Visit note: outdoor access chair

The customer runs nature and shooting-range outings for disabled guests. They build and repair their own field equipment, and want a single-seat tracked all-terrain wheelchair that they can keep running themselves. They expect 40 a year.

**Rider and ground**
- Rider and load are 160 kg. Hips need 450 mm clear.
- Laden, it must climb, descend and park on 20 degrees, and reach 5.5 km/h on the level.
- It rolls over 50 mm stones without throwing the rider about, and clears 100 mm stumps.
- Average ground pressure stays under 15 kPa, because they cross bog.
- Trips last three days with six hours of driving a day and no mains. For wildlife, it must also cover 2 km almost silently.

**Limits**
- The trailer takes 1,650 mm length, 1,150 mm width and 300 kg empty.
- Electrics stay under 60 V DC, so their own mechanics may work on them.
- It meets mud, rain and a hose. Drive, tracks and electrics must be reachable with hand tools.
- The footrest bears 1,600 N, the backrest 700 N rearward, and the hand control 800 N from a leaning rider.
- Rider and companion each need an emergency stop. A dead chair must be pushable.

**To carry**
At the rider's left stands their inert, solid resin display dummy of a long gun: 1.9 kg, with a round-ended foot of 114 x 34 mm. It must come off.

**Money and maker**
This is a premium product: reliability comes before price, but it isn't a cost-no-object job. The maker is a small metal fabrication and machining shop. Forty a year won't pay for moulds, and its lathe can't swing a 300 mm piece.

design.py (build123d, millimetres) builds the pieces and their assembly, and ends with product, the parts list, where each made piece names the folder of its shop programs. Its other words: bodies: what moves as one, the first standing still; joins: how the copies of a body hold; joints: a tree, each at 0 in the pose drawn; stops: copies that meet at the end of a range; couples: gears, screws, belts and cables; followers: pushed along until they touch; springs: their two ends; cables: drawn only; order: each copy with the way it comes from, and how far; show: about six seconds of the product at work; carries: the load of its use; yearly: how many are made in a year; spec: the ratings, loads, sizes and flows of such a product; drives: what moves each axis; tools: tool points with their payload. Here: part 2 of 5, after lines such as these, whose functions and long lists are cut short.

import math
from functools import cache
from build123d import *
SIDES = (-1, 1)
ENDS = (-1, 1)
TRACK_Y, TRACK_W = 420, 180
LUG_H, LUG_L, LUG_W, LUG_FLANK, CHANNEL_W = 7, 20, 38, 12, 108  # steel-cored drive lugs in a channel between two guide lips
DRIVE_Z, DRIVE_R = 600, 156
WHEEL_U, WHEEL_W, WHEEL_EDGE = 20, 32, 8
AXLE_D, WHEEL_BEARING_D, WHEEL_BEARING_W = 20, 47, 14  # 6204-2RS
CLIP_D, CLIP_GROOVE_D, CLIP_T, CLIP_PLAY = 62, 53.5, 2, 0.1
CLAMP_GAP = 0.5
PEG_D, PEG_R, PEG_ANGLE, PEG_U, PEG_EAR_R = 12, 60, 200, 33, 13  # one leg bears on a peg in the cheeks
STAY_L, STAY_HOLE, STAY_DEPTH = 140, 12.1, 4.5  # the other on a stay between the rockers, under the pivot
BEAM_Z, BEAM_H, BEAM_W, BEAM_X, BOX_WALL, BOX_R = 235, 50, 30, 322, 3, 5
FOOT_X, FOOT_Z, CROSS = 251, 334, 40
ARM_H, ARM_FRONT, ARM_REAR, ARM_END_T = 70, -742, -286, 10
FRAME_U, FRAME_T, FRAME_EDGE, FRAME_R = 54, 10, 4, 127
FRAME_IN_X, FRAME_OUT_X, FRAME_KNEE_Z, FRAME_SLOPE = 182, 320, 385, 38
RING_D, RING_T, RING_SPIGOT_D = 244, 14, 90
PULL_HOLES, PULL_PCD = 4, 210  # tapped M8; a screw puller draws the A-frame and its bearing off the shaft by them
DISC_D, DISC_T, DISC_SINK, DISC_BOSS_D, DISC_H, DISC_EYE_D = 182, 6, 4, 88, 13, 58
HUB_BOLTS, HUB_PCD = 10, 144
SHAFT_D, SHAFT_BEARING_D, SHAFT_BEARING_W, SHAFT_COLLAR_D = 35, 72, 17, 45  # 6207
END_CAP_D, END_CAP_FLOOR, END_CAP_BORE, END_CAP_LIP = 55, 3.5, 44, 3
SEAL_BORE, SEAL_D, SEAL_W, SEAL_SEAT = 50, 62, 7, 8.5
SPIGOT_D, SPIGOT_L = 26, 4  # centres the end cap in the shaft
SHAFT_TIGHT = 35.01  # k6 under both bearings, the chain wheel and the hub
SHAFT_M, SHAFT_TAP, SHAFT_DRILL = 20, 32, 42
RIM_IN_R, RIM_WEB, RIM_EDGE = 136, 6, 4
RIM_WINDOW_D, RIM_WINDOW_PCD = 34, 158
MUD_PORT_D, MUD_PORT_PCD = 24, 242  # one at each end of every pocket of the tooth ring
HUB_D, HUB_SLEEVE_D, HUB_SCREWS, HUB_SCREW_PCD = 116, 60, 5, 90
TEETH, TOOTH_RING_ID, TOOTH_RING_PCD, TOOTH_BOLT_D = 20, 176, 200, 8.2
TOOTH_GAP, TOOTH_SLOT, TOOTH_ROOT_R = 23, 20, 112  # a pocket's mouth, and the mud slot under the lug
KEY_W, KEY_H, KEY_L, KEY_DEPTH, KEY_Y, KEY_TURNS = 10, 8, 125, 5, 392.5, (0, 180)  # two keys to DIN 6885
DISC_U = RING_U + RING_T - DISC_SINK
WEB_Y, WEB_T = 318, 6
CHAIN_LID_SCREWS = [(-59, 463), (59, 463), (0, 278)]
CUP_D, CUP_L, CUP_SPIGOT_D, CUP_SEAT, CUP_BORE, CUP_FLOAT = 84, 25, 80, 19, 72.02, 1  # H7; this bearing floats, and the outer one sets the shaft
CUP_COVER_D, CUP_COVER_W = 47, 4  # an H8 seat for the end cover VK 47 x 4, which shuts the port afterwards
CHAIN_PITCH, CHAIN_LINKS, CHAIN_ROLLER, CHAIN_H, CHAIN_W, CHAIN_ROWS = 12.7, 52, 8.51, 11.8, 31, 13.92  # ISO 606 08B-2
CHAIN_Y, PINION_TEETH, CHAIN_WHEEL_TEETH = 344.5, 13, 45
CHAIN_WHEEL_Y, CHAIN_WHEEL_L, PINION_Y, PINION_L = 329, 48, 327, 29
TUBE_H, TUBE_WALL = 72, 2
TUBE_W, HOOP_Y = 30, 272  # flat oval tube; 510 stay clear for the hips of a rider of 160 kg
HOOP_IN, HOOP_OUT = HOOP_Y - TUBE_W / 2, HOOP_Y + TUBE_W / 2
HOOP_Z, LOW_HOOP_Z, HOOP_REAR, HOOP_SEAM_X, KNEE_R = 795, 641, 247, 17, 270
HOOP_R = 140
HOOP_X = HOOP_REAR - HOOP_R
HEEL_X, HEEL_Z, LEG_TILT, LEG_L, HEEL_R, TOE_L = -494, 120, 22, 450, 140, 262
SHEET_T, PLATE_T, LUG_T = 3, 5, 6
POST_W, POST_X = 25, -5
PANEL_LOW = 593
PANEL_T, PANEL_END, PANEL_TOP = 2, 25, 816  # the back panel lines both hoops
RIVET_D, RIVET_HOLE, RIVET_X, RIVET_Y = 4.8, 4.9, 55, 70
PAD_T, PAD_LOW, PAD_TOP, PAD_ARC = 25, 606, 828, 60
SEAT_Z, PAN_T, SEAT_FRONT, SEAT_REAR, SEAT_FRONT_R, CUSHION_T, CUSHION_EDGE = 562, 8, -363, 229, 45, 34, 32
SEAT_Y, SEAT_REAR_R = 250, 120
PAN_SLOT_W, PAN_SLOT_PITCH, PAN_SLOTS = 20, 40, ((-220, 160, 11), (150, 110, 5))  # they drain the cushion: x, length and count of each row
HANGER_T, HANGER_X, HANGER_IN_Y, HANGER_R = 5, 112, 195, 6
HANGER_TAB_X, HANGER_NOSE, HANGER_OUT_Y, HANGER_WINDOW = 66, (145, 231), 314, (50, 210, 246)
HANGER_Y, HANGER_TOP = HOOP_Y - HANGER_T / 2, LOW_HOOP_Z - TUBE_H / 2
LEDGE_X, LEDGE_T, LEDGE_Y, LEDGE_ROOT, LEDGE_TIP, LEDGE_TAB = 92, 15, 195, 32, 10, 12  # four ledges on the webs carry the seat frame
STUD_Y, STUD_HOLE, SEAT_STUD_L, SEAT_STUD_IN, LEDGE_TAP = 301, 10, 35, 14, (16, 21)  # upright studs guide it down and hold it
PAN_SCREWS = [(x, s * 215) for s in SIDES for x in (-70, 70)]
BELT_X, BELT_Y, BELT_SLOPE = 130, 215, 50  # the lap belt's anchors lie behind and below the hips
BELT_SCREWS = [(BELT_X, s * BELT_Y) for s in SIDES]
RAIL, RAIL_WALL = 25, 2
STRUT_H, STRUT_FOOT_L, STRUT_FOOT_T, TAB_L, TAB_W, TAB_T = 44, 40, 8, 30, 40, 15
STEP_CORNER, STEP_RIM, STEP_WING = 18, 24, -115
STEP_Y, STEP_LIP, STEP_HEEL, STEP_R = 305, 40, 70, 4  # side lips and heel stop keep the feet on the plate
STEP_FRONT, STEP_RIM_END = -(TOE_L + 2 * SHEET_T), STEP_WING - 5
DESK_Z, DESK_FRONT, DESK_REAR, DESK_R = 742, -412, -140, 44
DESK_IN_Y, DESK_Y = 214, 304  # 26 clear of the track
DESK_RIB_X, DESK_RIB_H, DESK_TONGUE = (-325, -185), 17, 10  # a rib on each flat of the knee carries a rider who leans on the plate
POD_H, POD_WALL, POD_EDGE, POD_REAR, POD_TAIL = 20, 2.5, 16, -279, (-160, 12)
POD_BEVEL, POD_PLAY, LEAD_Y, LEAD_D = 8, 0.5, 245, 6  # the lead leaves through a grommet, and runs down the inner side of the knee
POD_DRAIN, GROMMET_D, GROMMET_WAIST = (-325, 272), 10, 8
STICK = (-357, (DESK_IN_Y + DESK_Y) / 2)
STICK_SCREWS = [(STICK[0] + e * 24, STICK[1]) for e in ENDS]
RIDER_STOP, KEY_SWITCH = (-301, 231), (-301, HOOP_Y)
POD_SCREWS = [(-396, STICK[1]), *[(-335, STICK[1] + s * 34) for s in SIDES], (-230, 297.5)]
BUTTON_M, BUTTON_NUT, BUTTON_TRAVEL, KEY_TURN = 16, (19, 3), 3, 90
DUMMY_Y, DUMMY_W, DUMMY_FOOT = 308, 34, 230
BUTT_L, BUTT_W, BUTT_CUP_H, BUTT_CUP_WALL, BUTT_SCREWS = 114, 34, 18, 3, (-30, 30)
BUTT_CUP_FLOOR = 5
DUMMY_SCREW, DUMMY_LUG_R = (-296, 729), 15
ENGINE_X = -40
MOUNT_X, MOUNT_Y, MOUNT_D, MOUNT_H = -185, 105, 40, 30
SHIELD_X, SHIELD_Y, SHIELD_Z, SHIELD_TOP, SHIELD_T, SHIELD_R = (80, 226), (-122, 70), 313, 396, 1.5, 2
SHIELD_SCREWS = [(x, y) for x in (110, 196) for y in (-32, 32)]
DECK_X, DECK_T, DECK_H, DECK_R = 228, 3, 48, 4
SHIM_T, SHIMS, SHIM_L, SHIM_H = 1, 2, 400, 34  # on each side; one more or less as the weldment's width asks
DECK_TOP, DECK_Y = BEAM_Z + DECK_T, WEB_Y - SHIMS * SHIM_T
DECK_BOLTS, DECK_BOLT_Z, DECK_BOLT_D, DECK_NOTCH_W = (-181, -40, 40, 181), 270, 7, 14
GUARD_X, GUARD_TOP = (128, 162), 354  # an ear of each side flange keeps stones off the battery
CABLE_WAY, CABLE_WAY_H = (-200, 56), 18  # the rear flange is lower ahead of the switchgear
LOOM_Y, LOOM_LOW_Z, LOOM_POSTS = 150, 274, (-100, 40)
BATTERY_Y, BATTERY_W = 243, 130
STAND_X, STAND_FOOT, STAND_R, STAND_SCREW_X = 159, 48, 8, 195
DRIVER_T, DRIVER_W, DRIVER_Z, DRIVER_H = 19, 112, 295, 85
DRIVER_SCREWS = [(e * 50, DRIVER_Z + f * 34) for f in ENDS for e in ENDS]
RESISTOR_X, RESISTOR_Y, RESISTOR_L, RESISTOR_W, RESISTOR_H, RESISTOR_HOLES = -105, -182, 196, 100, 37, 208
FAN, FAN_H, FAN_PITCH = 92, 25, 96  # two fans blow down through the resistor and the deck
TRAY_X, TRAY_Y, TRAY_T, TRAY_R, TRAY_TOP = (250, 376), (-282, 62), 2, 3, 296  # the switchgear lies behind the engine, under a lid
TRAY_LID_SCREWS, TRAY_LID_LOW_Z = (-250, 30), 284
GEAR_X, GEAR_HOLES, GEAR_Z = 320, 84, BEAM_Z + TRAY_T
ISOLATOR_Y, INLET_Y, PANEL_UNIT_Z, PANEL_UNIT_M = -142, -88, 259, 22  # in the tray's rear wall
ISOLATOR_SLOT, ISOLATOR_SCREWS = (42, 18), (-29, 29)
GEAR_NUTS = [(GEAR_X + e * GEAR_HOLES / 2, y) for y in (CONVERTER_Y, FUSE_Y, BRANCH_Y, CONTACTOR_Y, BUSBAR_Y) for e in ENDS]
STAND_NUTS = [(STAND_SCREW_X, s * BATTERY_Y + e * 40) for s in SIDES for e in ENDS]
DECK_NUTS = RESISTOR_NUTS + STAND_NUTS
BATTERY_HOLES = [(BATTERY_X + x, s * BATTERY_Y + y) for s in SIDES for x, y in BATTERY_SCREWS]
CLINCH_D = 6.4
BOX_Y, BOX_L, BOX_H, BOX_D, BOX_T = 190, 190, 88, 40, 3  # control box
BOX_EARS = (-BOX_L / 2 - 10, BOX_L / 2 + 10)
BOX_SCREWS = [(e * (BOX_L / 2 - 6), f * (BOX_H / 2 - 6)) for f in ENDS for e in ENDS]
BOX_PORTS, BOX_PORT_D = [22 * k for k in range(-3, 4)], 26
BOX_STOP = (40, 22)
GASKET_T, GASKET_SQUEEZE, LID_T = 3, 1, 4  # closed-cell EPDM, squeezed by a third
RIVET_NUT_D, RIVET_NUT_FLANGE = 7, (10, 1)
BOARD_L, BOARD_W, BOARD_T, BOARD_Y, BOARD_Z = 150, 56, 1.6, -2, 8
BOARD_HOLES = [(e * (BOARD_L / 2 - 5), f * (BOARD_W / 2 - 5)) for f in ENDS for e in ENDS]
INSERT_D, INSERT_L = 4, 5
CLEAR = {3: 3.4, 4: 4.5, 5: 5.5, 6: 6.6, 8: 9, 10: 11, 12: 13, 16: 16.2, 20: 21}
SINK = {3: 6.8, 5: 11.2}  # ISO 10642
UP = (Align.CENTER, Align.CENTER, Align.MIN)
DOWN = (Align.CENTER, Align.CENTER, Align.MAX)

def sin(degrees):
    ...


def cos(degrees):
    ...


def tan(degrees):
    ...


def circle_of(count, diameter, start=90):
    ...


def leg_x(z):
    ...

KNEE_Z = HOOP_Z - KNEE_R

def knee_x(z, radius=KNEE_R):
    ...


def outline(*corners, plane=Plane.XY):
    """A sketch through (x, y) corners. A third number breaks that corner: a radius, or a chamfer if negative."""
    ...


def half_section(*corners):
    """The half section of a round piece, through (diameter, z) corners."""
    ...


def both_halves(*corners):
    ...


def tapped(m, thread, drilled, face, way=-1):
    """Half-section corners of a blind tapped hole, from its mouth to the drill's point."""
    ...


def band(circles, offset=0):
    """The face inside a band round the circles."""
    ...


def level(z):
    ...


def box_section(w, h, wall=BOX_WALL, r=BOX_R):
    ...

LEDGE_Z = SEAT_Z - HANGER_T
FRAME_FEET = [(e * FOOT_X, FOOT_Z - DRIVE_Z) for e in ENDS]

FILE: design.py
def a_frame_outline():
    sole, knee = BEAM_Z + BEAM_H - DRIVE_Z, FRAME_KNEE_Z - DRIVE_Z
    with BuildSketch() as sketch:
        for e in ENDS:
            add(outline((e * FRAME_IN_X, sole, 5), (e * FRAME_OUT_X, sole, 5), (e * FRAME_OUT_X, knee, 5), (0, knee + FRAME_OUT_X * tan(FRAME_SLOPE)),
                        (0, knee + FRAME_IN_X * tan(FRAME_SLOPE)), (e * FRAME_IN_X, knee, 4)))
        Circle(FRAME_R)
        fillet([v for v in sketch.vertices() if abs(math.hypot(v.X, v.Y) - FRAME_R) < 0.01 and v.Y < -1], 4)
    return sketch.sketch


@cache
def make_a_frame():
    with BuildPart() as frame:
        extrude(a_frame_outline(), FRAME_T)
        fillet(frame.edges().group_by(Axis.Z)[-1], FRAME_EDGE)
        Hole(RING_SPIGOT_D / 2)
        with Locations(*circle_of(HUB_BOLTS, HUB_PCD)):
            Hole(CLEAR[10] / 2)
        with Locations(*FRAME_FEET):
            Hole(AXLE_D / 2)
    return frame.part


@cache
def make_ring():
    floor, spigot = RING_T - DISC_SINK, RING_SPIGOT_D - 0.06
    with BuildPart() as ring:
        revolve(half_section((64, -FRAME_T), (spigot, -FRAME_T, -1), (spigot, 0), (RING_D, 0, -0.5), (RING_D, RING_T, 5), (DISC_D + 0.2, RING_T, -1),
                             (DISC_D + 0.2, floor),
                             (SHAFT_BEARING_D, floor, -0.8), (SHAFT_BEARING_D, floor - SHAFT_BEARING_W), (64, floor - SHAFT_BEARING_W)), Axis.Z)
        with Locations(*circle_of(PULL_HOLES, PULL_PCD, 45)):
            Hole(8 / 2)
        with Locations(*circle_of(HUB_BOLTS, HUB_PCD)):
            Hole(CLEAR[10] / 2)
    return ring.part


@cache
def make_hub_disc():
    with BuildPart() as disc:
        revolve(half_section((SEAL_D, 0, -0.5), (DISC_D, 0, -0.8), (DISC_D, DISC_T, 2.5), (DISC_BOSS_D, DISC_T), (DISC_BOSS_D, DISC_H, 6),
                             (DISC_EYE_D, DISC_H, -1), (DISC_EYE_D, SEAL_SEAT), (SEAL_D, SEAL_SEAT)), Axis.Z)
        with Locations(*circle_of(HUB_BOLTS, HUB_PCD)):
            Hole(CLEAR[10] / 2)
    return disc.part


def end_cap_section(stock=0):
    """A spigot in the shaft, a collar on the bearing, a ground land for the seal and a lip that throws mud off it."""
    spigot, land, lip = SPIGOT_D - 0.02, SEAL_BORE + stock, DISC_H - END_CAP_LIP
    return half_section((CLEAR[SHAFT_M], -SPIGOT_L, -0.3), (spigot, -SPIGOT_L, -0.5), (spigot, 0), (SHAFT_COLLAR_D, 0), (SHAFT_COLLAR_D, 0.5),
                        (land, 0.5, -0.8 - stock / 2), (land, lip), (END_CAP_D, lip), (END_CAP_D, DISC_H, -1), (END_CAP_BORE, DISC_H, -0.5),
                        (END_CAP_BORE, END_CAP_FLOOR), (CLEAR[SHAFT_M], END_CAP_FLOOR))


@cache
def make_end_cap():
    with BuildPart() as cap:
        revolve(end_cap_section(), Axis.Z)
    return cap.part


SHAFT_Y = WEB_Y - CUP_SEAT + CUP_FLOAT
SHAFT_L = TRACK_Y + DISC_U - CLAMP_GAP - SHAFT_Y
SHAFT_COLLAR_END = CHAIN_WHEEL_Y - SHAFT_Y


def shaft_section(stock=0):
    seat, floor = SHAFT_TIGHT + stock, SHAFT_L - SPIGOT_L
    return half_section((0, 0), (seat, 0, -1 - stock / 2), (seat, SHAFT_BEARING_W), (SHAFT_COLLAR_D, SHAFT_BEARING_W, -0.5),
                        (SHAFT_COLLAR_D, SHAFT_COLLAR_END, -0.5), (seat, SHAFT_COLLAR_END), (seat, SHAFT_L, -1 - stock / 2), (SPIGOT_D, SHAFT_L, -0.5),
                        (SPIGOT_D, floor), *tapped(SHAFT_M, SHAFT_TAP - SPIGOT_L, SHAFT_DRILL - SPIGOT_L, floor))


@cache
def make_drive_shaft():
    with BuildPart() as shaft:
        revolve(shaft_section(), Axis.Z)
        with BuildSketch(*[Plane.XZ.rotated((0, 0, turn)).offset(KEY_DEPTH - SHAFT_D / 2) for turn in KEY_TURNS]):
            with Locations((0, KEY_Y - SHAFT_Y)):
                SlotOverall(KEY_L, KEY_W, rotation=90)
        extrude(amount=-KEY_H, mode=Mode.SUBTRACT)
    return shaft.part


HUB_FROM, HUB_TO = CHAIN_WHEEL_Y + CHAIN_WHEEL_L - TRACK_Y, DISC_U - SHAFT_BEARING_W
KEYWAY_TOP = SHAFT_D / 2 - KEY_DEPTH + KEY_H + 0.3


@cache
def make_drive_hub():
    spigot = HUB_SLEEVE_D - 0.06
    with BuildPart() as hub:
        revolve(half_section((SHAFT_D, HUB_FROM, -0.8), (spigot, HUB_FROM, -1), (spigot, -WHEEL_U), (HUB_D, -WHEEL_U, -0.5), (HUB_D, WHEEL_U, -0.5),
                             (spigot, WHEEL_U), (spigot, HUB_TO - 5, -1), (SHAFT_COLLAR_D + 1, HUB_TO - 5),
                             (SHAFT_COLLAR_D + 1, HUB_TO), (SHAFT_D, HUB_TO, -0.8)), Axis.Z)
        with BuildSketch():
            Rectangle(KEY_W + 0.04, 2 * KEYWAY_TOP)
            with Locations(*circle_of(HUB_SCREWS, HUB_SCREW_PCD)):
                Circle(10 / 2)
        extrude(amount=HUB_TO, both=True, mode=Mode.SUBTRACT)
    return hub.part


@cache
def make_drive_rim():
    with BuildPart() as rim:
        revolve(half_section((HUB_SLEEVE_D, 0), (2 * DRIVE_R, 0), (2 * DRIVE_R, WHEEL_W, RIM_EDGE), (2 * RIM_IN_R, WHEEL_W, RIM_EDGE),
                             (2 * RIM_IN_R, RIM_WEB, 3), (HUB_SLEEVE_D, RIM_WEB, -0.5)), Axis.Z)
        with Locations(*circle_of(HUB_SCREWS, HUB_SCREW_PCD)):
            Hole(CLEAR[10] / 2)
        with Locations(*circle_of(HUB_SCREWS, TOOTH_RING_PCD, -90)):
            Hole(TOOTH_BOLT_D / 2)
        with Locations(*circle_of(2 * HUB_SCREWS, RIM_WINDOW_PCD, 0)):
            Hole(RIM_WINDOW_D / 2)
        with Locations(*circle_of(TEETH, MUD_PORT_PCD)):
            Hole(MUD_PORT_D / 2)
    return rim.part


def tooth_ring_outline():
    """The pockets' flanks are as steep as the lugs', too steep for a lug to ride out. Each lug pushes the mud down a slot to the rims' ports."""
    mouth, neck = DRIVE_R + 4, DRIVE_R - (TOOTH_GAP - TOOTH_SLOT) / 2 / tan(LUG_FLANK)
    wide = TOOTH_GAP / 2 + (mouth - DRIVE_R) * tan(LUG_FLANK)
    with BuildSketch() as sketch:
        Circle(DRIVE_R - 0.5)
        with PolarLocations(0, TEETH):
            add(outline((TOOTH_ROOT_R, -TOOTH_SLOT / 2, 9), (neck, -TOOTH_SLOT / 2), (mouth, -wide), (mouth, wide), (neck, TOOTH_SLOT / 2),
                        (TOOTH_ROOT_R, TOOTH_SLOT / 2, 9)), mode=Mode.SUBTRACT)
        fillet(sketch.vertices().filter_by(lambda v: math.hypot(v.X, v.Y) > DRIVE_R - 1 and abs(v.Y) > 0.01), 1.5)
        Circle(TOOTH_RING_ID / 2, mode=Mode.SUBTRACT)
    return sketch.sketch


@cache
def make_tooth_ring():
    with BuildPart() as ring:
        extrude(tooth_ring_outline(), 2 * WHEEL_U)
        with Locations(*circle_of(HUB_SCREWS, TOOTH_RING_PCD, -90)):
            Hole(TOOTH_BOLT_D / 2)
    return ring.part


# ---- Seat frame weldment

def tube_section(plane):
    """Flat oval, its long axis along the plane's x."""
    with BuildSketch(plane) as section:
        SlotOverall(TUBE_H, TUBE_W)
        SlotOverall(TUBE_H - 2 * TUBE_WALL, TUBE_W - 2 * TUBE_WALL, mode=Mode.SUBTRACT)
    return section.sketch


def on_edge(x, y, z):
    """The plane of a tube that runs along x and stands on its edge."""
    return Plane((x, y, z), (0, 0, 1), (1, 0, 0))


PANEL_X = HOOP_REAR - TUBE_W / 2
RIVETS = [Plane((RIVET_X, -HOOP_IN, 0), z_dir=(0, 1, 0)), *[Plane((PANEL_X, s * RIVET_Y, 0), z_dir=(-1, 0, 0)) for s in SIDES],
          Plane((RIVET_X, HOOP_IN, 0), z_dir=(0, -1, 0))]


@cache
def make_back_bow():
    with BuildPart() as bow:
        with BuildLine() as path:
            FilletPolyline((HOOP_SEAM_X, -HOOP_Y), (HOOP_REAR, -HOOP_Y), (HOOP_REAR, HOOP_Y), (HOOP_SEAM_X, HOOP_Y), radius=HOOP_R)
        sweep(tube_section(on_edge(HOOP_SEAM_X, -HOOP_Y, 0)), path.wire())
        with Locations(*RIVETS):
            Hole(RIVET_HOLE / 2, 2 * TUBE_WALL)
    return bow.part


def beside_knee(z, ahead, off):
    """A point that far off the knee's inner flat, and so far ahead of the middle of the section at that height."""
    lean = math.degrees(math.asin((z - KNEE_Z) / KNEE_R)) if z > KNEE_Z + KNEE_R * sin(LEG_TILT) else LEG_TILT
    middle = knee_x(z) if lean > LEG_TILT else leg_x(z)
    return Vector(middle - ahead * cos(lean), -TUBE_W / 2 - off, z + ahead * sin(lean))


KNEE_CLIPS, CLIP_HIGH = ((680, 0), (620, 12)), 6  # push-in clips hold the hand control's lead


def clip_plane(z, ahead):
    return Plane(beside_knee(z, ahead, 0), (beside_knee(z + 0.01, 0, 0) - beside_knee(z - 0.01, 0, 0)).normalized(), (0, -1, 0))


@cache
def make_left_knee():
    with BuildPart() as knee:
        with BuildLine(Plane.XZ) as path:
            FilletPolyline((HOOP_SEAM_X, HOOP_Z), (leg_x(HOOP_Z), HOOP_Z), (HEEL_X + LEG_L * sin(LEG_TILT), HEEL_Z + LEG_L * cos(LEG_TILT)), radius=KNEE_R)
        sweep(tube_section(on_edge(HOOP_SEAM_X, 0, HOOP_Z)), path.wire())
    return knee.part


@cache
def make_right_knee():
    with BuildPart() as knee:
        add(make_left_knee())
        with Locations(*[clip_plane(*at) for at in KNEE_CLIPS]):
            Cylinder(CLINCH_D / 2, 4 * TUBE_WALL, mode=Mode.SUBTRACT)
    return knee.part


@cache
def make_leg():
    with BuildPart() as leg:
        with BuildLine(Plane.XZ) as path:
            FilletPolyline((0, LEG_L), (0, 0), (-TOE_L, 0), radius=HEEL_R)
        sweep(tube_section(level(LEG_L)), path.wire())
    return leg.part


COPE_TOP = knee_x(LOW_HOOP_Z + TUBE_H / 2, KNEE_R - TUBE_H / 2)
COPE_BOTTOM = leg_x(LOW_HOOP_Z - TUBE_H / 2) + TUBE_H / 2 / cos(LEG_TILT)
COPE_TILT = math.degrees(math.atan2(COPE_TOP - COPE_BOTTOM, TUBE_H))
COPE_X = (COPE_TOP + COPE_BOTTOM) / 2 - TUBE_W / 2 / cos(COPE_TILT)
COPE_D, COPE_TIP = TUBE_W + 0.2, 5


@cache
def make_side_tube():
    """Its origin lies on the axis of the notch that meets the knee."""
    with BuildPart() as tube:
        extrude(tube_section(on_edge(HOOP_SEAM_X - COPE_X, 0, 0)), COPE_X - HOOP_SEAM_X - TUBE_H)
        split(bisect_by=Plane.YZ.rotated((0, COPE_TILT, 0)).offset(COPE_TIP))
        Cylinder(COPE_D / 2, 3 * TUBE_H, rotation=(0, COPE_TILT, 0), mode=Mode.SUBTRACT)
    return tube.part


PANEL_R, POST_H = HOOP_R - TUBE_W / 2, HOOP_Z - LOW_HOOP_Z - TUBE_H


def lining(inset, thickness):
    """The plan of a layer that lies so far inside the hoops."""
    with BuildSketch() as plan:
        for off, mode in ((inset, Mode.ADD), (inset + thickness, Mode.SUBTRACT)):
            x, y, r = PANEL_X - off, HOOP_IN - off, PANEL_R - off
            add(outline((PANEL_END, -y), (x, -y, r), (x, y, r), (PANEL_END, y)), mode=mode)
    return plan.sketch


@cache
def make_back_panel():
    with BuildPart() as panel:
        extrude(level(PANEL_LOW) * lining(0, PANEL_T), PANEL_TOP - PANEL_LOW)
        with Locations(*[Pos(0, 0, z) * seat.location for z in (HOOP_Z, LOW_HOOP_Z) for seat in RIVETS]):
            Hole(RIVET_HOLE / 2, 2 * PANEL_T)
    return panel.part


@cache
def make_back_post():
    with BuildPart() as post:
        Box(POST_W, POST_H, LUG_T)
    return post.part


@cache
def make_back_pad():
    """It covers both bows from the cushion up, and ends behind the hips."""
    with BuildPart() as pad:
        extrude(level(PAD_LOW) * lining(PANEL_T, PAD_T), PAD_TOP - PAD_LOW)
        for s in SIDES:
            split(bisect_by=Plane((HOOP_X, s * (HOOP_Y - HOOP_R), 0), z_dir=(sin(PAD_ARC), -s * cos(PAD_ARC), 0)))
    return pad.part


HANGER_BEND_Y, HANGER_RELIEF = HANGER_Y - HANGER_R, 6
HANGER_TAPS = [(5, at) for at in PAN_SCREWS if at[1] > 0] + [(6, (e * BELT_X, BELT_Y)) for e in ENDS]


def hanger_outline():
    """The hanger's shelf, up to the bend of its upright: a nose at each end for the lap belt, and an ear for each stud."""
    (nose_x, nose_y), (window_x, window_in, window_out), ear = HANGER_NOSE, HANGER_WINDOW, HANGER_TAB_X + HANGER_RELIEF
    with BuildSketch() as sketch:
        add(outline(*both_halves((nose_x, HANGER_IN_Y, 8), (nose_x, nose_y, 8), (HANGER_X, nose_y, 4), (HANGER_X, HANGER_OUT_Y, 8), (ear, HANGER_OUT_Y, 8),
                                 (ear, HANGER_BEND_Y - HANGER_RELIEF, 2), (HANGER_TAB_X, HANGER_BEND_Y - HANGER_RELIEF, 2), (HANGER_TAB_X, HANGER_BEND_Y))))
        add(outline(*both_halves((window_x, window_in, 15), (window_x, window_out, 15))), mode=Mode.SUBTRACT)
        with Locations(*[(e * LEDGE_X, STUD_Y) for e in ENDS]):
            Circle(STUD_HOLE / 2, mode=Mode.SUBTRACT)
    return sketch.sketch


@cache
def make_seat_hanger():
    """A shelf under the seat pan, with an upright that is welded under the lower hoop."""
    top, out, start = HANGER_TOP - LEDGE_Z, HANGER_Y + HANGER_T, HANGER_BEND_Y - HANGER_RELIEF - 4
    with BuildPart() as hanger:
        extrude(hanger_outline(), HANGER_T)
        extrude(outline((out, 0, HANGER_R + HANGER_T), (out, top), (HANGER_Y, top), (HANGER_Y, HANGER_T, HANGER_R), (start, HANGER_T), (start, 0),
                        plane=Plane.YZ), HANGER_TAB_X, both=True)
        for m, at in HANGER_TAPS:
            with Locations(at):
                Hole(m / 2)
    return hanger.part


@cache
def make_seat_rail():
    with BuildPart() as rail:
        extrude(box_section(RAIL, RAIL, RAIL_WALL, 4), HOOP_IN, both=True)
    return rail.part


STRUT_Z = FOOT_Z + CROSS / 2 + TAB_T


@cache
def make_strut():
    """One is welded to each flat of a leg, and both to the foot between them. Its origin lies on the stud."""
    def ahead_of_leg(z):
        return (leg_x(STRUT_Z + z) + FOOT_X - 15, z, 4)

    heel = STRUT_FOOT_L / 2
    with BuildPart() as strut:
        extrude(outline(ahead_of_leg(0), (heel, 0), (heel, 14, 6), (ahead_of_leg(STRUT_H)[0] + 55, STRUT_H, 30), ahead_of_leg(STRUT_H)), SHEET_T)
    return strut.part


@cache
def make_strut_foot():
    with BuildPart() as foot:
        with BuildSketch():
            RectangleRounded(STRUT_FOOT_L, TUBE_W, 2)
            Circle(STUD_HOLE / 2, mode=Mode.SUBTRACT)
        extrude(amount=STRUT_FOOT_T)
    return foot.part


STEP_BEND, STEP_RELIEF = STEP_R + SHEET_T, 6
STEP_FLAT_X, STEP_FLAT_Y = -STEP_BEND, HOOP_IN - STEP_BEND
STEP_LIP_X = (-100, STEP_FLAT_X - STEP_RELIEF)


def foot_plate_outline():
    """The flat of the foot plate, up to the bends of its side lips and its heel stop."""
    half = [(STEP_FRONT, STEP_Y, STEP_CORNER), (STEP_WING, STEP_Y, 4), (STEP_WING, HOOP_OUT + 1, 4), (-HEEL_R, HOOP_OUT + 1, 4),
            (-HEEL_R, STEP_FLAT_Y - 4, 4), (STEP_LIP_X[0], STEP_FLAT_Y - 4, 2), (STEP_LIP_X[0], STEP_FLAT_Y), (STEP_FLAT_X, STEP_FLAT_Y)]
    with BuildSketch() as sketch:
        add(outline(*half, *[(c[0], -c[1], *c[2:]) for c in reversed(half)]))
        with Locations(*[(STEP_FLAT_X, s * STEP_FLAT_Y) for s in SIDES]):
            Circle(STEP_RELIEF, mode=Mode.SUBTRACT)
        with Locations((-125, 0)), GridLocations(120, 70, 2, 6):
            SlotOverall(70, 12, mode=Mode.SUBTRACT)  # mud slots
    return sketch.sketch


def heel_stop_outline():
    """Across the chair and up from its bend; its two ears are welded to the legs."""
    root, ear = STEP_FLAT_Y - STEP_RELIEF, STEP_BEND + STEP_RELIEF
    return outline(*both_halves((root, STEP_BEND), (root, ear, 3), (HOOP_IN, ear, 2), (HOOP_IN, STEP_HEEL, 2)))


def upstand(edge, height, thickness, radius, plane):
    """The section of a flange whose outer face stands at edge, with its bend and a little of the floor."""
    root = edge - radius - thickness - 2
    return outline((root, 0), (edge, 0, radius + thickness), (edge, height), (edge - thickness, height), (edge - thickness, thickness, radius),
                   (root, thickness), plane=plane)

def across(s, x=0):
    """An upright plane across the chair, whose x points to that side."""
    return Plane((x, 0, 0), (0, s, 0), (s, 0, 0))


@cache
def make_foot_plate():
    (front, rear) = STEP_LIP_X
    with BuildPart() as plate:
        extrude(foot_plate_outline(), SHEET_T)
        for s in SIDES:
            extrude(upstand(HOOP_IN, STEP_LIP, SHEET_T, STEP_R, across(s, front)), rear - front, dir=(1, 0, 0))
        extrude(upstand(0, STEP_BEND + 1, SHEET_T, STEP_R, Plane.XZ), STEP_FLAT_Y - STEP_RELIEF, both=True)
        extrude(Plane.YZ * heel_stop_outline(), SHEET_T, dir=(-1, 0, 0))
    return plate.part


@cache
def make_foot_rim():
    with BuildPart() as rim:
        with BuildSketch():
            for inset, mode in ((0, Mode.ADD), (SHEET_T, Mode.SUBTRACT)):
                x, y, r = STEP_FRONT + inset, STEP_Y - inset, STEP_CORNER - inset
                add(outline((STEP_RIM_END, y), (x, y, r), (x, -y, r), (STEP_RIM_END, -y)), mode=mode)
        extrude(amount=STEP_RIM / 2, both=True)
    return rim.part


@cache
def make_toe_disc():
    with BuildPart() as disc:
        with BuildSketch():
            SlotOverall(TUBE_H - 1, TUBE_W - 1, rotation=90)
            with Locations((0, -26)):
                Circle(3, mode=Mode.SUBTRACT)  # drain
        extrude(amount=SHEET_T)
    return disc.part


def desk_outline():
    """Wide ahead of the knee, with a fork round it: a short tongue on the inner side, and a tail on the outer."""
    tongue, slot = HOOP_IN - DESK_TONGUE, TUBE_W / 2 + 0.1
    nose = knee_x(DESK_Z - PLATE_T, KNEE_R + TUBE_H / 2) - 0.5
    return outline((DESK_FRONT, DESK_IN_Y, DESK_R), (POD_REAR + 4, DESK_IN_Y, 8), (POD_REAR + 35, tongue, 20), (DESK_RIB_X[1], tongue, 8),
                   (DESK_RIB_X[1], HOOP_Y - slot), (nose, HOOP_Y - slot, 14), (nose, HOOP_Y + slot, 14), (DESK_REAR, HOOP_Y + slot, 2),
                   (DESK_REAR, DESK_Y, 12), (DESK_FRONT, DESK_Y, DESK_R))


DESK_RIB_YS = (HOOP_IN - PLATE_T, HOOP_OUT)


@cache
def make_desk_rib():
    """Its origin lies on the underside of the joystick plate."""
    front, rear = DESK_RIB_X
    with BuildPart() as rib:
        extrude(outline((front, 0), (front, -6, 3), (POD_REAR + 10, -DESK_RIB_H, 40), (rear - 40, -DESK_RIB_H, 40), (rear, 5 - DESK_RIB_H, 6), (rear, 0)),
                PLATE_T)
    return rib.part


@cache
def make_joystick_plate():
    with BuildPart() as plate:
        with BuildSketch():
            add(desk_outline())
            for d, places in ((32, [STICK]), (CLEAR[3], STICK_SCREWS), (CLEAR[BUTTON_M], [RIDER_STOP, KEY_SWITCH])):
                with Locations(*places):
                    Circle(d / 2, mode=Mode.SUBTRACT)
        extrude(amount=-PLATE_T)
        with Locations(*POD_SCREWS):
            CounterSinkHole(CLEAR[3] / 2, SINK[3] / 2, PLATE_T, 90)
    return plate.part


def pod_body(inset):
    """The hollow part, ahead of the knee: its underside is rounded at the front and the sides, and bevelled toward the knee."""
    front, inner, outer, rear = DESK_FRONT + inset, DESK_IN_Y + inset, DESK_Y - inset, POD_REAR - inset
    with BuildPart() as body:
        extrude(outline((front, inner, DESK_R - inset), (rear, inner), (rear, outer), (front, outer, DESK_R - inset)), inset - POD_H, dir=(0, 0, 1))
        fillet(body.edges().group_by(Axis.Z)[0].filter_by(lambda edge: edge.center().X < rear - 1), POD_EDGE - inset)
        split(bisect_by=Plane((POD_REAR - POD_BEVEL, 0, -POD_H), z_dir=(-1, 0, 1)).offset(inset))
    return body.part


@cache
def make_pod():
    (tail_x, tail_h), root = POD_TAIL, POD_REAR - POD_BEVEL
    with BuildPart() as pod:
        add(pod_body(0))
        with BuildPart():
            extrude(outline((DESK_Y - POD_H, 0), (DESK_Y, 0), (DESK_Y, -POD_H, POD_EDGE), (DESK_Y - POD_H, -POD_H), plane=Plane.YZ.offset(root)),
                    tail_x - root, dir=(1, 0, 0))
            split(bisect_by=Plane((0, DESK_RIB_YS[1] + PLATE_T + POD_PLAY, 0), z_dir=(0, 1, 0)))
            extrude(outline((root - 1, 1), (tail_x, 1), (tail_x, -tail_h, 8), (POD_REAR + 20, -POD_H - 0.1, 200), (root - 1, -POD_H - 0.1),
                            plane=Plane.XZ), DESK_Y, both=True, mode=Mode.INTERSECT)
        with BuildPart(mode=Mode.SUBTRACT):
            add(pod_body(POD_WALL))
            with Locations(*POD_SCREWS):
                Cylinder(4.5, POD_H, align=DOWN, mode=Mode.SUBTRACT)
        with Locations(*POD_SCREWS):
            Hole(INSERT_D / 2, INSERT_L + 3)
        with Locations(*[(POD_REAR, y + PLATE_T / 2) for y in DESK_RIB_YS]):
            Box(2 * POD_BEVEL, PLATE_T + 2 * POD_PLAY, DESK_RIB_H - 1, align=DOWN, mode=Mode.SUBTRACT)
        extrude(Plane.YZ.offset(POD_REAR) * band([(LEAD_Y, e * GROMMET_D / 2, GROMMET_WAIST / 2) for e in ENDS]), POD_WALL, both=True, mode=Mode.SUBTRACT)
        with Locations(POD_DRAIN):
            Hole(3 / 2)
    return pod.part


BUTT_CUP_L, BUTT_CUP_W = BUTT_L + 2 * BUTT_CUP_WALL + 1, BUTT_W + 2 * BUTT_CUP_WALL + 1


@cache
def make_butt_shelf():
    with BuildPart() as shelf:
        with BuildSketch():
            SlotOverall(BUTT_CUP_L, BUTT_CUP_W)
            Rectangle(TUBE_H - TUBE_W, DUMMY_Y - HOOP_OUT, align=(Align.CENTER, Align.MIN))
            with Locations(*[(x, 0) for x in BUTT_SCREWS]):
                Circle(5 / 2, mode=Mode.SUBTRACT)
        extrude(amount=-PLATE_T)
    return shelf.part


@cache
def make_butt_cup():
    with BuildPart() as cup:
        with BuildSketch():
            SlotOverall(BUTT_CUP_L, BUTT_CUP_W)
        extrude(amount=BUTT_CUP_H)
        fillet(cup.edges().group_by(Axis.Z)[-1], 2)
        with BuildSketch(level(BUTT_CUP_FLOOR)):
            SlotOverall(BUTT_L + 1, BUTT_W + 1)
        extrude(amount=BUTT_CUP_H, mode=Mode.SUBTRACT)
        with Locations(*[(x, 0, BUTT_CUP_FLOOR) for x in BUTT_SCREWS]):
            CounterSinkHole(CLEAR[5] / 2, SINK[5] / 2, BUTT_CUP_FLOOR, 90)
    return cup.part


@cache
def make_dummy_lug():
    with BuildPart() as lug:
        with BuildSketch():
            add(band([(x, 0, DUMMY_LUG_R) for x in (0, knee_x(DUMMY_SCREW[1]) + 16 - DUMMY_SCREW[0])]))
            Circle(CLEAR[6] / 2, mode=Mode.SUBTRACT)
        extrude(amount=SHEET_T)
    return lug.part


# ---- Seat, deck and control box

def seat_outline():
    return outline((SEAT_FRONT, -SEAT_Y, SEAT_FRONT_R), (SEAT_REAR, -SEAT_Y, SEAT_REAR_R), (SEAT_REAR, SEAT_Y, SEAT_REAR_R), (SEAT_FRONT, SEAT_Y, SEAT_FRONT_R))


MAT_X, MAT_LEAD, MAT_HOLE, MAT_SLOT = -20, (208, 130), 12, 8  # the seat switch's lead slips through a slot into its hole


@cache
def make_seat_pan():
    with BuildPart() as pan:
        with BuildSketch():
            add(seat_outline())
            for x, length, count in PAN_SLOTS:
                with Locations((x, 0)), GridLocations(0, PAN_SLOT_PITCH, 1, count):
                    SlotOverall(length, PAN_SLOT_W, mode=Mode.SUBTRACT)
            with Locations(MAT_LEAD):
                Circle(MAT_HOLE / 2, mode=Mode.SUBTRACT)
                Rectangle(SEAT_REAR, MAT_SLOT, align=(Align.MIN, Align.CENTER), mode=Mode.SUBTRACT)
        extrude(amount=PAN_T)
        with Locations(*[(x, y, PAN_T) for x, y in PAN_SCREWS]):
            CounterSinkHole(CLEAR[5] / 2, SINK[5] / 2, PAN_T, 90)
        with Locations(*BELT_SCREWS):
            Hole(CLEAR[6] / 2)
    return pan.part


@cache
def make_cushion():
    with BuildPart() as cushion:
        extrude(seat_outline(), CUSHION_T)
        fillet(cushion.edges().group_by(Axis.Z)[-1], CUSHION_EDGE)
    return cushion.part


DECK_FLAT_X, DECK_FLAT_Y = DECK_X - DECK_R - DECK_T, DECK_Y - DECK_R - DECK_T
DECK_RELIEF, PANEL_UNIT_HOLE = 6, PANEL_UNIT_M + 0.4
DECK_NOTCH = (CHAIN_LID_SCREWS[2][1], BEAM_Z + 2 * DECK_H)  # clears the chain lid's lowest screw


def deck_outline():
    """The floor of the deck, up to the bends of its four flanges."""
    with BuildSketch() as sketch:
        Rectangle(2 * DECK_FLAT_X, 2 * DECK_FLAT_Y)
        with GridLocations(2 * DECK_FLAT_X, 2 * DECK_FLAT_Y, 2, 2):
            Circle(DECK_RELIEF, mode=Mode.SUBTRACT)
        for d, places in ((CLINCH_D, DECK_NUTS + [(x, LOOM_Y) for x in LOOM_POSTS]), (CLEAR[8], [(MOUNT_X, s * MOUNT_Y) for s in SIDES]),
                          (CLEAR[6], BATTERY_HOLES)):
            with Locations(*places):
                Circle(d / 2, mode=Mode.SUBTRACT)
        with Locations((ENGINE_X, 0)), GridLocations(30, 130, 5, 2):
            SlotOverall(100, 10, rotation=90, mode=Mode.SUBTRACT)
        with Locations((RESISTOR_X, RESISTOR_Y)), GridLocations(14, 0, 13, 1):
            SlotOverall(FAN - 6, 8, rotation=90, mode=Mode.SUBTRACT)
    return sketch.sketch


def side_flange_outline():
    """Along the chair and up from the bend."""
    long, bend, (front, rear), ear = DECK_FLAT_X - DECK_RELIEF, DECK_R + DECK_T, GUARD_X, GUARD_TOP - BEAM_Z
    with BuildSketch() as sketch:
        add(outline((-long, bend), (long, bend), (long, DECK_H, 3), (rear, DECK_H, 6), (rear, ear, 6), (front, ear, 6), (front, DECK_H, 6), (-long, DECK_H, 3)))
        with Locations(*[(x, DECK_BOLT_Z - BEAM_Z) for x in DECK_BOLTS]):
            Circle(DECK_BOLT_D / 2, mode=Mode.SUBTRACT)
        add(band([(0, z - BEAM_Z, DECK_NOTCH_W / 2) for z in DECK_NOTCH]), mode=Mode.SUBTRACT)
    return sketch.sketch


def end_flange_outline(e):
    """Across the chair and up from the bend, for the front (e = -1) or the rear."""
    wide, bend, (left, right) = DECK_FLAT_Y - DECK_RELIEF, DECK_R + DECK_T, CABLE_WAY
    way = [(right, DECK_H, 6), (right, CABLE_WAY_H, 6), (left, CABLE_WAY_H, 6), (left, DECK_H, 6)] * (e > 0)
    return outline((-wide, bend), (wide, bend), (wide, DECK_H, 3), *way, (-wide, DECK_H, 3))


@cache
def make_deck():
    bend = DECK_R + DECK_T + 1
    with BuildPart() as deck:
        extrude(deck_outline(), DECK_T)
        for e in ENDS:
            extrude(upstand(DECK_X, bend, DECK_T, DECK_R, Plane((0, 0, 0), (e, 0, 0), (0, -e, 0))), DECK_FLAT_Y - DECK_RELIEF, both=True)
            extrude(Plane.YZ.offset(e * DECK_X) * end_flange_outline(e), DECK_T, dir=(-e, 0, 0))
            extrude(upstand(DECK_Y, bend, DECK_T, DECK_R, across(e)), DECK_FLAT_X - DECK_RELIEF, both=True)
            extrude(Plane.XZ.offset(e * DECK_Y) * side_flange_outline(), DECK_T, dir=(0, e, 0))
    return deck.part


@cache
def make_deck_shim():
    """Pushed up between deck and web with the screws slack. Its origin lies between the screws."""
    top = BEAM_Z + DECK_H - DECK_BOLT_Z
    with BuildPart() as shim:
        with BuildSketch():
            with Locations((0, top - SHIM_H / 2)):
                RectangleRounded(SHIM_L, SHIM_H, 3)
            for x, w in (*[(x, DECK_BOLT_D) for x in DECK_BOLTS], (0, DECK_NOTCH_W)):
                add(band([(x, z, w / 2) for z in (0, SHIM_H)]), mode=Mode.SUBTRACT)
        extrude(amount=SHIM_T)
    return shim.part


TRAY_BEND, TRAY_RELIEF, TRAY_MIDDLE = TRAY_R + TRAY_T, 4, sum(TRAY_Y) / 2
TRAY_FLAT_X, TRAY_FLAT_Y = TRAY_X[1] - TRAY_BEND, (TRAY_Y[0] + TRAY_BEND, TRAY_Y[1] - TRAY_BEND)
TRAY_WALL_X, TRAY_REAR_W = TRAY_FLAT_X - TRAY_RELIEF, TRAY_FLAT_Y[1] - TRAY_FLAT_Y[0] - 2 * TRAY_RELIEF
TRAY_LID_X = FOOT_X + CROSS / 2 + RIVET_NUT_FLANGE[1]


def tray_outline():
    """The floor of the switchgear tray, up to the bends of its three walls."""
    front, (left, right) = TRAY_X[0], TRAY_FLAT_Y
    with BuildSketch() as sketch:
        add(outline((front, left), (TRAY_FLAT_X, left), (TRAY_FLAT_X, right), (front, right)))
        for d, places in ((2 * TRAY_RELIEF, [(TRAY_FLAT_X, y) for y in TRAY_FLAT_Y]), (CLINCH_D, GEAR_NUTS), (8, [(GEAR_X, y) for y in (ISOLATOR_Y, INLET_Y)])):
            with Locations(*places):
                Circle(d / 2, mode=Mode.SUBTRACT)
    return sketch.sketch


def tray_side_outline():
    """Along the chair and up from the bend; its ear is welded under the rear cross member."""
    front, top, ear_x, ear = TRAY_X[0], TRAY_TOP - BEAM_Z, TRAY_LID_X - 2, FOOT_Z - CROSS / 2 - BEAM_Z
    return outline((front, TRAY_BEND), (TRAY_WALL_X, TRAY_BEND), (TRAY_WALL_X, TRAY_BEND + TRAY_RELIEF, 2), (TRAY_X[1] - TRAY_T - 0.5, TRAY_BEND + TRAY_RELIEF),
                   (TRAY_X[1] - TRAY_T - 0.5, top, 2), (ear_x, top, 3), (ear_x, ear), (ear_x - CROSS + 2, ear),
                   (ear_x - CROSS + 2, ear - 8, 6), (front, top - 22, 10))


def tray_rear_outline():
    """Across the chair and up from the bend, with the holes for the isolator, the charging socket and the lid's nuts."""
    left, right, top = TRAY_MIDDLE - TRAY_REAR_W / 2, TRAY_MIDDLE + TRAY_REAR_W / 2, TRAY_TOP - TRAY_R - BEAM_Z
    with BuildSketch() as sketch:
        add(outline((left, TRAY_BEND), (right, TRAY_BEND), (right, top, 2), (left, top, 2)))
        with Locations((ISOLATOR_Y, PANEL_UNIT_Z - BEAM_Z)):
            RectangleRounded(*ISOLATOR_SLOT, 4, mode=Mode.SUBTRACT)
            with Locations(*[(y, 0) for y in ISOLATOR_SCREWS]):
                Circle(CLEAR[5] / 2, mode=Mode.SUBTRACT)
        with Locations((INLET_Y, PANEL_UNIT_Z - BEAM_Z)):
            Circle(PANEL_UNIT_HOLE / 2, mode=Mode.SUBTRACT)
        with Locations(*[(y, TRAY_LID_LOW_Z - BEAM_Z) for y in TRAY_LID_SCREWS]):
            Circle(CLINCH_D / 2, mode=Mode.SUBTRACT)
    return sketch.sketch


@cache
def make_switchgear_tray():
    """Open toward the deck. With the lid off, a socket wrench stands on every stud and fuse from above."""
    with BuildPart() as tray:
        extrude(tray_outline(), TRAY_T)
        for s, y in zip(SIDES, TRAY_Y):
            extrude(upstand(s * y, TRAY_BEND + 1, TRAY_T, TRAY_R, across(s, TRAY_X[0])), TRAY_WALL_X - TRAY_X[0], dir=(1, 0, 0))
            extrude(Plane.XZ.offset(-y) * tray_side_outline(), TRAY_T, dir=(0, -s, 0))
        extrude(upstand(TRAY_X[1], TRAY_BEND + 1, TRAY_T, TRAY_R, Plane.XZ.offset(-TRAY_MIDDLE)), TRAY_REAR_W / 2, both=True)
        extrude(Plane.YZ.offset(TRAY_X[1]) * tray_rear_outline(), TRAY_T, dir=(-1, 0, 0))
    return tray.part


TRAY_LID_Z = (TRAY_LID_LOW_Z - 8, FOOT_Z + 10)


@cache
def make_tray_lid():
    """One lip is screwed to the cross member, the other to the tray's rear wall."""
    front, rear, (low, high), t = TRAY_LID_X, TRAY_X[1], TRAY_LID_Z, TRAY_T
    with BuildPart() as lid:
        extrude(outline((front, high), (front, TRAY_TOP, TRAY_BEND), (rear, TRAY_TOP, TRAY_R), (rear, low), (rear + t, low), (rear + t, TRAY_TOP + t, TRAY_BEND),
                        (front + t, TRAY_TOP + t, TRAY_R), (front + t, high), plane=Plane.XZ.offset(-TRAY_MIDDLE)), TRAY_Y[1] - TRAY_MIDDLE, both=True)
        with BuildSketch(Plane.YZ.offset(front)):
            with Locations(*[(y, z) for y in TRAY_LID_SCREWS for z in (FOOT_Z, TRAY_LID_LOW_Z)]):
                Circle(CLEAR[6] / 2)
        extrude(amount=rear + t - front, mode=Mode.SUBTRACT)
    return lid.part


@cache
def make_heat_shield():
    """It hangs under cylinder and muffler, and stands between the muffler and the left battery. Its face toward them is left bright."""
    (left, right), t = SHIELD_Y, SHIELD_T
    with BuildPart() as shield:
        extrude(outline((left, 0, SHIELD_R + t), (right, 0), (right, t), (left + t, t, SHIELD_R), (left + t, SHIELD_TOP - SHIELD_Z), (left, SHIELD_TOP - SHIELD_Z),
                        plane=Plane.YZ.offset(SHIELD_X[0])), SHIELD_X[1] - SHIELD_X[0], dir=(1, 0, 0))
        with Locations(*SHIELD_SCREWS):
            Hole(CLEAR[6] / 2)
    return shield.part


STAND_H = DRIVER_Z + DRIVER_H / 2 + 2 - DECK_TOP


@cache
def make_driver_stand():
    """It carries a motor driver, and leads its heat into the deck."""
    with BuildPart() as stand:
        extrude(outline((0, 0, STAND_R + PLATE_T), (STAND_FOOT, 0), (STAND_FOOT, PLATE_T), (PLATE_T, PLATE_T, STAND_R), (PLATE_T, STAND_H), (0, STAND_H),
                        plane=Plane.XZ), DRIVER_W / 2, both=True)
        with BuildSketch(Plane.YZ):
            with Locations(*[(y, z - DECK_TOP) for y, z in DRIVER_SCREWS]):
                Circle(4 / 2)
        extrude(amount=PLATE_T, mode=Mode.SUBTRACT)
        with Locations(*[(x - STAND_X, y - BATTERY_Y) for x, y in STAND_NUTS[2:]]):
            Hole(CLEAR[5] / 2)
    return stand.part


def box_room():
    """The mouth of the control box, with a column in each corner."""
    x, y, c = BOX_L / 2 - BOX_T, BOX_H / 2 - BOX_T, 9
    return outline(*both_halves((x - c, -y, 1.5), (x - c, c - y, 4), (x, c - y, 1.5), (x, y - c, 1.5), (x - c, y - c, 4), (x - c, y, 1.5)))


LID_Z = BOX_D + GASKET_T - GASKET_SQUEEZE


@cache
def make_control_box():
    with BuildPart() as box:
        with BuildSketch():
            RectangleRounded(BOX_L, BOX_H, 6)
        extrude(amount=BOX_D)
        with BuildSketch():
            SlotOverall(BOX_L + 40, 20)
        extrude(amount=5)
        extrude(level(BOX_T) * box_room(), BOX_D, mode=Mode.SUBTRACT)
        with Locations(*[(x, y + BOARD_Y, BOARD_Z) for x, y in BOARD_HOLES]):
            Cylinder(4, BOARD_Z - 1, align=DOWN)
            Cylinder(INSERT_D / 2, INSERT_L + 1, align=DOWN, mode=Mode.SUBTRACT)
        with Locations(*[(x, y, LID_Z) for x, y in BOX_SCREWS]):
            Cylinder(3.5, GASKET_T, align=DOWN)
            Hole(INSERT_D / 2, INSERT_L + 3)
        with Locations(*[(x, 0) for x in BOX_EARS]):
            Hole(CLEAR[5] / 2)
            Cylinder(RIVET_NUT_FLANGE[0] / 2 + 0.5, RIVET_NUT_FLANGE[1], align=UP, mode=Mode.SUBTRACT)
        with BuildSketch(Plane.XZ.offset(BOX_H / 2)):
            with Locations(*[(x, BOX_PORT_D) for x in BOX_PORTS]):
                Circle(12.4 / 2)
        extrude(amount=-BOX_T, mode=Mode.SUBTRACT)
        with BuildSketch(Plane.XZ.offset(-BOX_H / 2)):
            with Locations(BOX_STOP):
                Circle(CLEAR[BUTTON_M] / 2 + 0.1)
        extrude(amount=BOX_T, mode=Mode.SUBTRACT)
    return box.part


@cache
def make_box_gasket():
    with BuildPart() as gasket:
        with BuildSketch():
            RectangleRounded(BOX_L, BOX_H, 6)
            add(box_room(), mode=Mode.SUBTRACT)
            with Locations(*BOX_SCREWS):
                Circle(3.7, mode=Mode.SUBTRACT)
        extrude(amount=GASKET_T)
    return gasket.part


@cache
def make_box_lid():
    with BuildPart() as lid:
        with BuildSketch():
            RectangleRounded(BOX_L, BOX_H, 6)
            with Locations(*BOX_SCREWS):
                Circle(CLEAR[3] / 2, mode=Mode.SUBTRACT)
        extrude(amount=LID_T)
    return lid.part


@cache
def make_controller_board():
    with BuildPart() as board:
        with BuildSketch():
            Rectangle(BOARD_L, BOARD_W)
            with Locations(*BOARD_HOLES):
                Circle(3.2 / 2, mode=Mode.SUBTRACT)
        extrude(amount=BOARD_T)
    return board.part


# ---- Standard parts

FLATS = {6: 10, 8: 13, 10: 16, 12: 18, 16: 24, 20: 30, 22: 27}


def shank(m, length, top=0):
    return [(0, -length), (m, -length, -min(0.6, 0.12 * m)), (m, top)]


def hexagon(flats, height):
    """A hexagon with turned corners, standing on z = 0."""
    corners, cut = flats / cos(30) + 0.02, flats * 0.062
    with BuildPart() as part:
        with BuildSketch():
            RegularPolygon(flats / 2, 6, major_radius=False, rotation=30)
        extrude(amount=height)
        revolve(half_section((0, 0), (flats - 0.1, 0), (corners, cut), (corners, height - cut), (flats - 0.1, height), (0, height)), Axis.Z,
                mode=Mode.INTERSECT)
    return part.part


def with_socket(section, flats, top, depth):
    with BuildPart() as screw:
        revolve(section, Axis.Z)
        with BuildSketch(level(top)):
            RegularPolygon(flats / 2, 6, major_radius=False)
        extrude(amount=-depth, mode=Mode.SUBTRACT)
    return screw.part


@cache
def hex_bolt(m, length):
    with BuildPart() as bolt:
        add(hexagon(FLATS[m], {10: 6.4, 12: 7.5, 20: 12.5}[m]))
        revolve(half_section(*shank(m, length), (0, 0)), Axis.Z)
    return bolt.part


@cache
def socket_screw(m, length):
    head, flats = {3: (5.5, 2.5), 4: (7, 3), 5: (8.5, 4), 6: (10, 5), 8: (13, 6), 10: (16, 8)}[m]
    return with_socket(half_section(*shank(m, length), (head, 0), (head, m, -0.09 * m), (0, m)), flats, m, 0.55 * m)


@cache
def button_screw(m, length):
    head, high, flats = {3: (5.7, 1.65, 2), 5: (9.5, 2.75, 3), 6: (10.5, 3.3, 4), 8: (14, 4.4, 5)}[m]
    return with_socket(half_section(*shank(m, length), (head, 0), (head, 0.15 * high), (0.9 * head, 0.4 * high), (0.45 * head, high), (0, high)), flats, high,
                       0.6 * high)


@cache
def sunk_screw(m, length):
    return with_socket(half_section(*shank(m, length, -0.62 * m), (2.24 * m, 0), (0, 0)), {3: 2, 5: 3}[m], 0, 0.44 * m)


@cache
def set_screw(m, length):
    return with_socket(half_section(*shank(m, length), (0, 0)), m / 2, 0, 0.39 * length)


@cache
def nut(m, height, collar=0):
    with BuildPart() as part:
        add(hexagon(FLATS[m], height))
        if collar:
            revolve(half_section((0, height), (0.94 * FLATS[m], height), (0.8 * FLATS[m], height + collar), (0, height + collar)), Axis.Z)
        Hole(m / 2)
    return part.part


@cache
def ring_of(*corners):
    with BuildPart() as part:
        revolve(half_section(*corners), Axis.Z)
    return part.part


def plain_ring(bore, outer, width):
    return ring_of((bore, 0), (outer, 0), (outer, width), (bore, width))


def insert(m, outer, length):
    return ring_of((m, -length), (outer, -length), (outer, 0), (m, 0))


def raceway(bore, outer, width, play):
    """Half-section corners of the gap in a ball bearing."""
    shoulder, crown = bore + (outer - bore) / 3 + 2 * play, outer - (outer - bore) / 4 + 2 * play
    low, high = width / 4 - play, 3 * width / 4 + play
    return [(shoulder, 0), (shoulder, low), (crown, low), (crown, high), (shoulder, high), (shoulder, width)]


def inner_ring(bore, outer, width):
    return ring_of((bore, 0), *raceway(bore, outer, width, 0), (bore, width))


def outer_ring(bore, outer, width):
    return ring_of((outer, 0, -0.3), *raceway(bore, outer, width, 0.05), (outer, width, -0.3))


WHEEL_BEARING, SHAFT_BEARING = (AXLE_D, WHEEL_BEARING_D, WHEEL_BEARING_W), (SHAFT_D, SHAFT_BEARING_D, SHAFT_BEARING_W)


def make_stay():
    return ring_of((0, 0), (PEG_D, 0, -1.2), (PEG_D, STAY_L, -1.2), (0, STAY_L))


def make_clinch_nut():
    return ring_of((5, -0.9), (CLINCH_D, -0.9), (CLINCH_D, 0), (8.7, 0), (8.7, 2), (5, 2))


def make_blind_rivet():
    """As set, with its head on the back panel."""
    back = -PANEL_T - TUBE_WALL
    return ring_of((0, back - 4), (RIVET_D, back - 4), (6.5, back - 2), (6.5, back), (RIVET_D, back), (RIVET_D, 0), (9.5, 0), (9.5, 0.4), (5, 1.3), (0, 1.3))


@cache
def thin_nut(m, flats, height):
    with BuildPart() as ring:
        add(hexagon(flats, height))
        Hole(m / 2)
    return ring.part


@cache
def make_hub_ring():
    with BuildPart() as clip:
        add(plain_ring(CLIP_GROOVE_D, CLIP_D, CLIP_T))
        Box(CLIP_D, 4, CLIP_T, align=(Align.MIN, Align.CENTER, Align.MIN), mode=Mode.SUBTRACT)
    return clip.part


@cache
def parallel_key(w, h, length):
    with BuildPart() as key:
        with BuildSketch(Plane.XZ):
            SlotOverall(length, w, rotation=90)
        extrude(amount=-h)
    return key.part


PORT_FLANGE, PORT_IN, PORT_OUT, PLUG_L, PLUG_REACH = 3, 10, 11, 32, 30
PORT_BORE, PORT_DEPTH, PORT_KEY = 8.4, 6, 1.4


def coding(k, play):
    """The insert of the k-th port, with the groove for its key."""
    with BuildSketch() as section:
        Circle(PORT_BORE / 2 - play)
        with PolarLocations(PORT_BORE / 2, 1, 45 * k):
            Rectangle(2 * PORT_KEY + 2 * play, PORT_KEY + 2 * play, mode=Mode.SUBTRACT)
    return section.sketch


def panel_socket(k):
    with BuildPart() as socket:
        revolve(half_section(*shank(12, PORT_IN), (12, PORT_OUT, -0.6), (0, PORT_OUT)), Axis.Z)
        add(hexagon(16, PORT_FLANGE))
        extrude(level(PORT_OUT) * coding(k, 0), -PORT_DEPTH, mode=Mode.SUBTRACT)
    return socket.part


def lead_plug(k):
    """An angled plug, whose coupling nut screws on the socket."""
    with BuildPart() as plug:
        revolve(half_section((12, PORT_FLANGE + 1), (15, PORT_FLANGE + 1, -0.5), (15, 16), (13, 16), (13, PLUG_L + 6, 4), (0, PLUG_L + 6), (0, PORT_OUT),
                             (12, PORT_OUT)), Axis.Z)
        extrude(level(PORT_OUT) * coding(k, 0.1), 0.5 - PORT_DEPTH)
        with Locations(Plane((0, 0, PLUG_L), z_dir=(0, -1, 0))):
            Cone(5.5, 4, PLUG_REACH, align=UP)
    return plug.part


@cache
def make_arm_plug():
    with BuildPart() as plug:
        with BuildSketch():
            RectangleRounded(BEAM_W, ARM_H, BOX_R)
        extrude(amount=4)
        with BuildSketch():
            RectangleRounded(BEAM_W - 2 * BOX_WALL + 0.04, ARM_H - 2 * BOX_WALL + 0.04, BOX_R - BOX_WALL + 0.02)
            RectangleRounded(BEAM_W - 2 * BOX_WALL - 4, ARM_H - 2 * BOX_WALL - 4, 1, mode=Mode.SUBTRACT)
        extrude(amount=-12)
    return plug.part


def make_bearing_cup_cover():
    """A steel cup in rubber; its rim goes in first."""
    outer, wall = CUP_COVER_D + 0.08, 1.5
    return ring_of((0, 0), (outer, 0), (outer, CUP_COVER_W, -0.5), (CUP_COVER_D - 2 * wall, CUP_COVER_W), (CUP_COVER_D - 2 * wall, wall), (0, wall))


def make_lead_bush():
    return ring_of((6, -1.5), (17, -1.5), (17, 0), (MAT_HOLE + 0.04, 0), (MAT_HOLE + 0.04, PAN_T, -0.5), (6, PAN_T))


def make_grommet():
    """The joystick plate shuts it in the pod's notch, where it grips the lead."""
    waist, lip = GROMMET_WAIST + 0.04, 1.5
    return ring_of((LEAD_D, -POD_WALL - lip), (GROMMET_D, -POD_WALL - lip, 0.8), (GROMMET_D, -POD_WALL), (waist, -POD_WALL), (waist, 0), (GROMMET_D, 0),
                   (GROMMET_D, lip, 0.8), (LEAD_D, lip))


def cable_clip(high, wall):
    """It snaps into a hole, and the lead snaps into its open jaw."""
    with BuildPart() as clip:
        revolve(half_section((0, -wall - 5), (5, -wall - 5), (CLINCH_D + 1, -wall), (CLINCH_D - 0.2, -wall), (CLINCH_D - 0.2, 0), (10, 0), (10, 1.5),
                             (5, 1.5), (5, high - 4), (0, high - 4)), Axis.Z)
        Box(14, 2.4, wall + 5, align=DOWN, mode=Mode.SUBTRACT)
        with BuildSketch(Plane.YZ):
            with Locations((0, high)):
                Circle(LEAD_D / 2 + 2)
                Circle(LEAD_D / 2, mode=Mode.SUBTRACT)
                Rectangle(LEAD_D - 1.5, LEAD_D, align=(Align.CENTER, Align.MIN), mode=Mode.SUBTRACT)
        extrude(amount=3, both=True)
    return clip.part


@cache
def make_cable_post():
    return cable_clip(LOOM_LOW_Z - DECK_TOP, DECK_T)


@cache
def make_cable_clip():
    return cable_clip(CLIP_HIGH, TUBE_WALL + 0.3)


def make_rivet_nut():
    (flange, t), d, back = RIVET_NUT_FLANGE, RIVET_NUT_D, -BOX_WALL
    return ring_of((5, -9), (d, -9), (d, back - 1.5), (9, back - 1.5), (9, back), (d, back), (d, 0), (flange, 0), (flange, t), (5, t))


# ---- Bought drive parts

def pitch_radius(teeth):
    return CHAIN_PITCH / 2 / sin(180 / teeth)


def sprocket(teeth, start, length, hub_d, bore, first_seat):
    """Two rows of teeth on a hub; a large one has a rim, and a web with six holes."""
    r, seat, middle = pitch_radius(teeth), CHAIN_ROLLER / 2 + 0.15, CHAIN_Y - start
    rim = r - CHAIN_H / 2 - 2
    with BuildPart() as wheel:
        with BuildSketch(*[level(middle + e * CHAIN_ROWS / 2) for e in ENDS]):
            Circle(r + 2.8)
            with PolarLocations(r, teeth, first_seat):
                Circle(seat, mode=Mode.SUBTRACT)
                Polygon((-2, -3.8), (4, -7), (4, 7), (-2, 3.8), align=None, mode=Mode.SUBTRACT)
        extrude(amount=3.5, both=True)
        if rim > hub_d:
            with Locations((0, 0, middle)):
                Cylinder(rim, CHAIN_ROWS)
            with BuildSketch(*[level(middle + e * CHAIN_ROWS) for e in ENDS]):
                Circle(rim - 6)
            extrude(amount=CHAIN_ROWS - 3.5, both=True, mode=Mode.SUBTRACT)
            with PolarLocations((rim - 6 + hub_d / 2) / 2, 6):
                Hole(32 / 2)
        Cylinder(hub_d / 2, length, align=UP)
        extrude(bore, length, mode=Mode.SUBTRACT)
    return wheel.part


@cache
def make_chain_wheel():
    with BuildSketch() as bore:
        Circle(SHAFT_D / 2)
        Rectangle(KEY_W + 0.04, 2 * KEYWAY_TOP)
    return sprocket(CHAIN_WHEEL_TEETH, CHAIN_WHEEL_Y, CHAIN_WHEEL_L, HUB_SLEEVE_D, bore.sketch, 90)
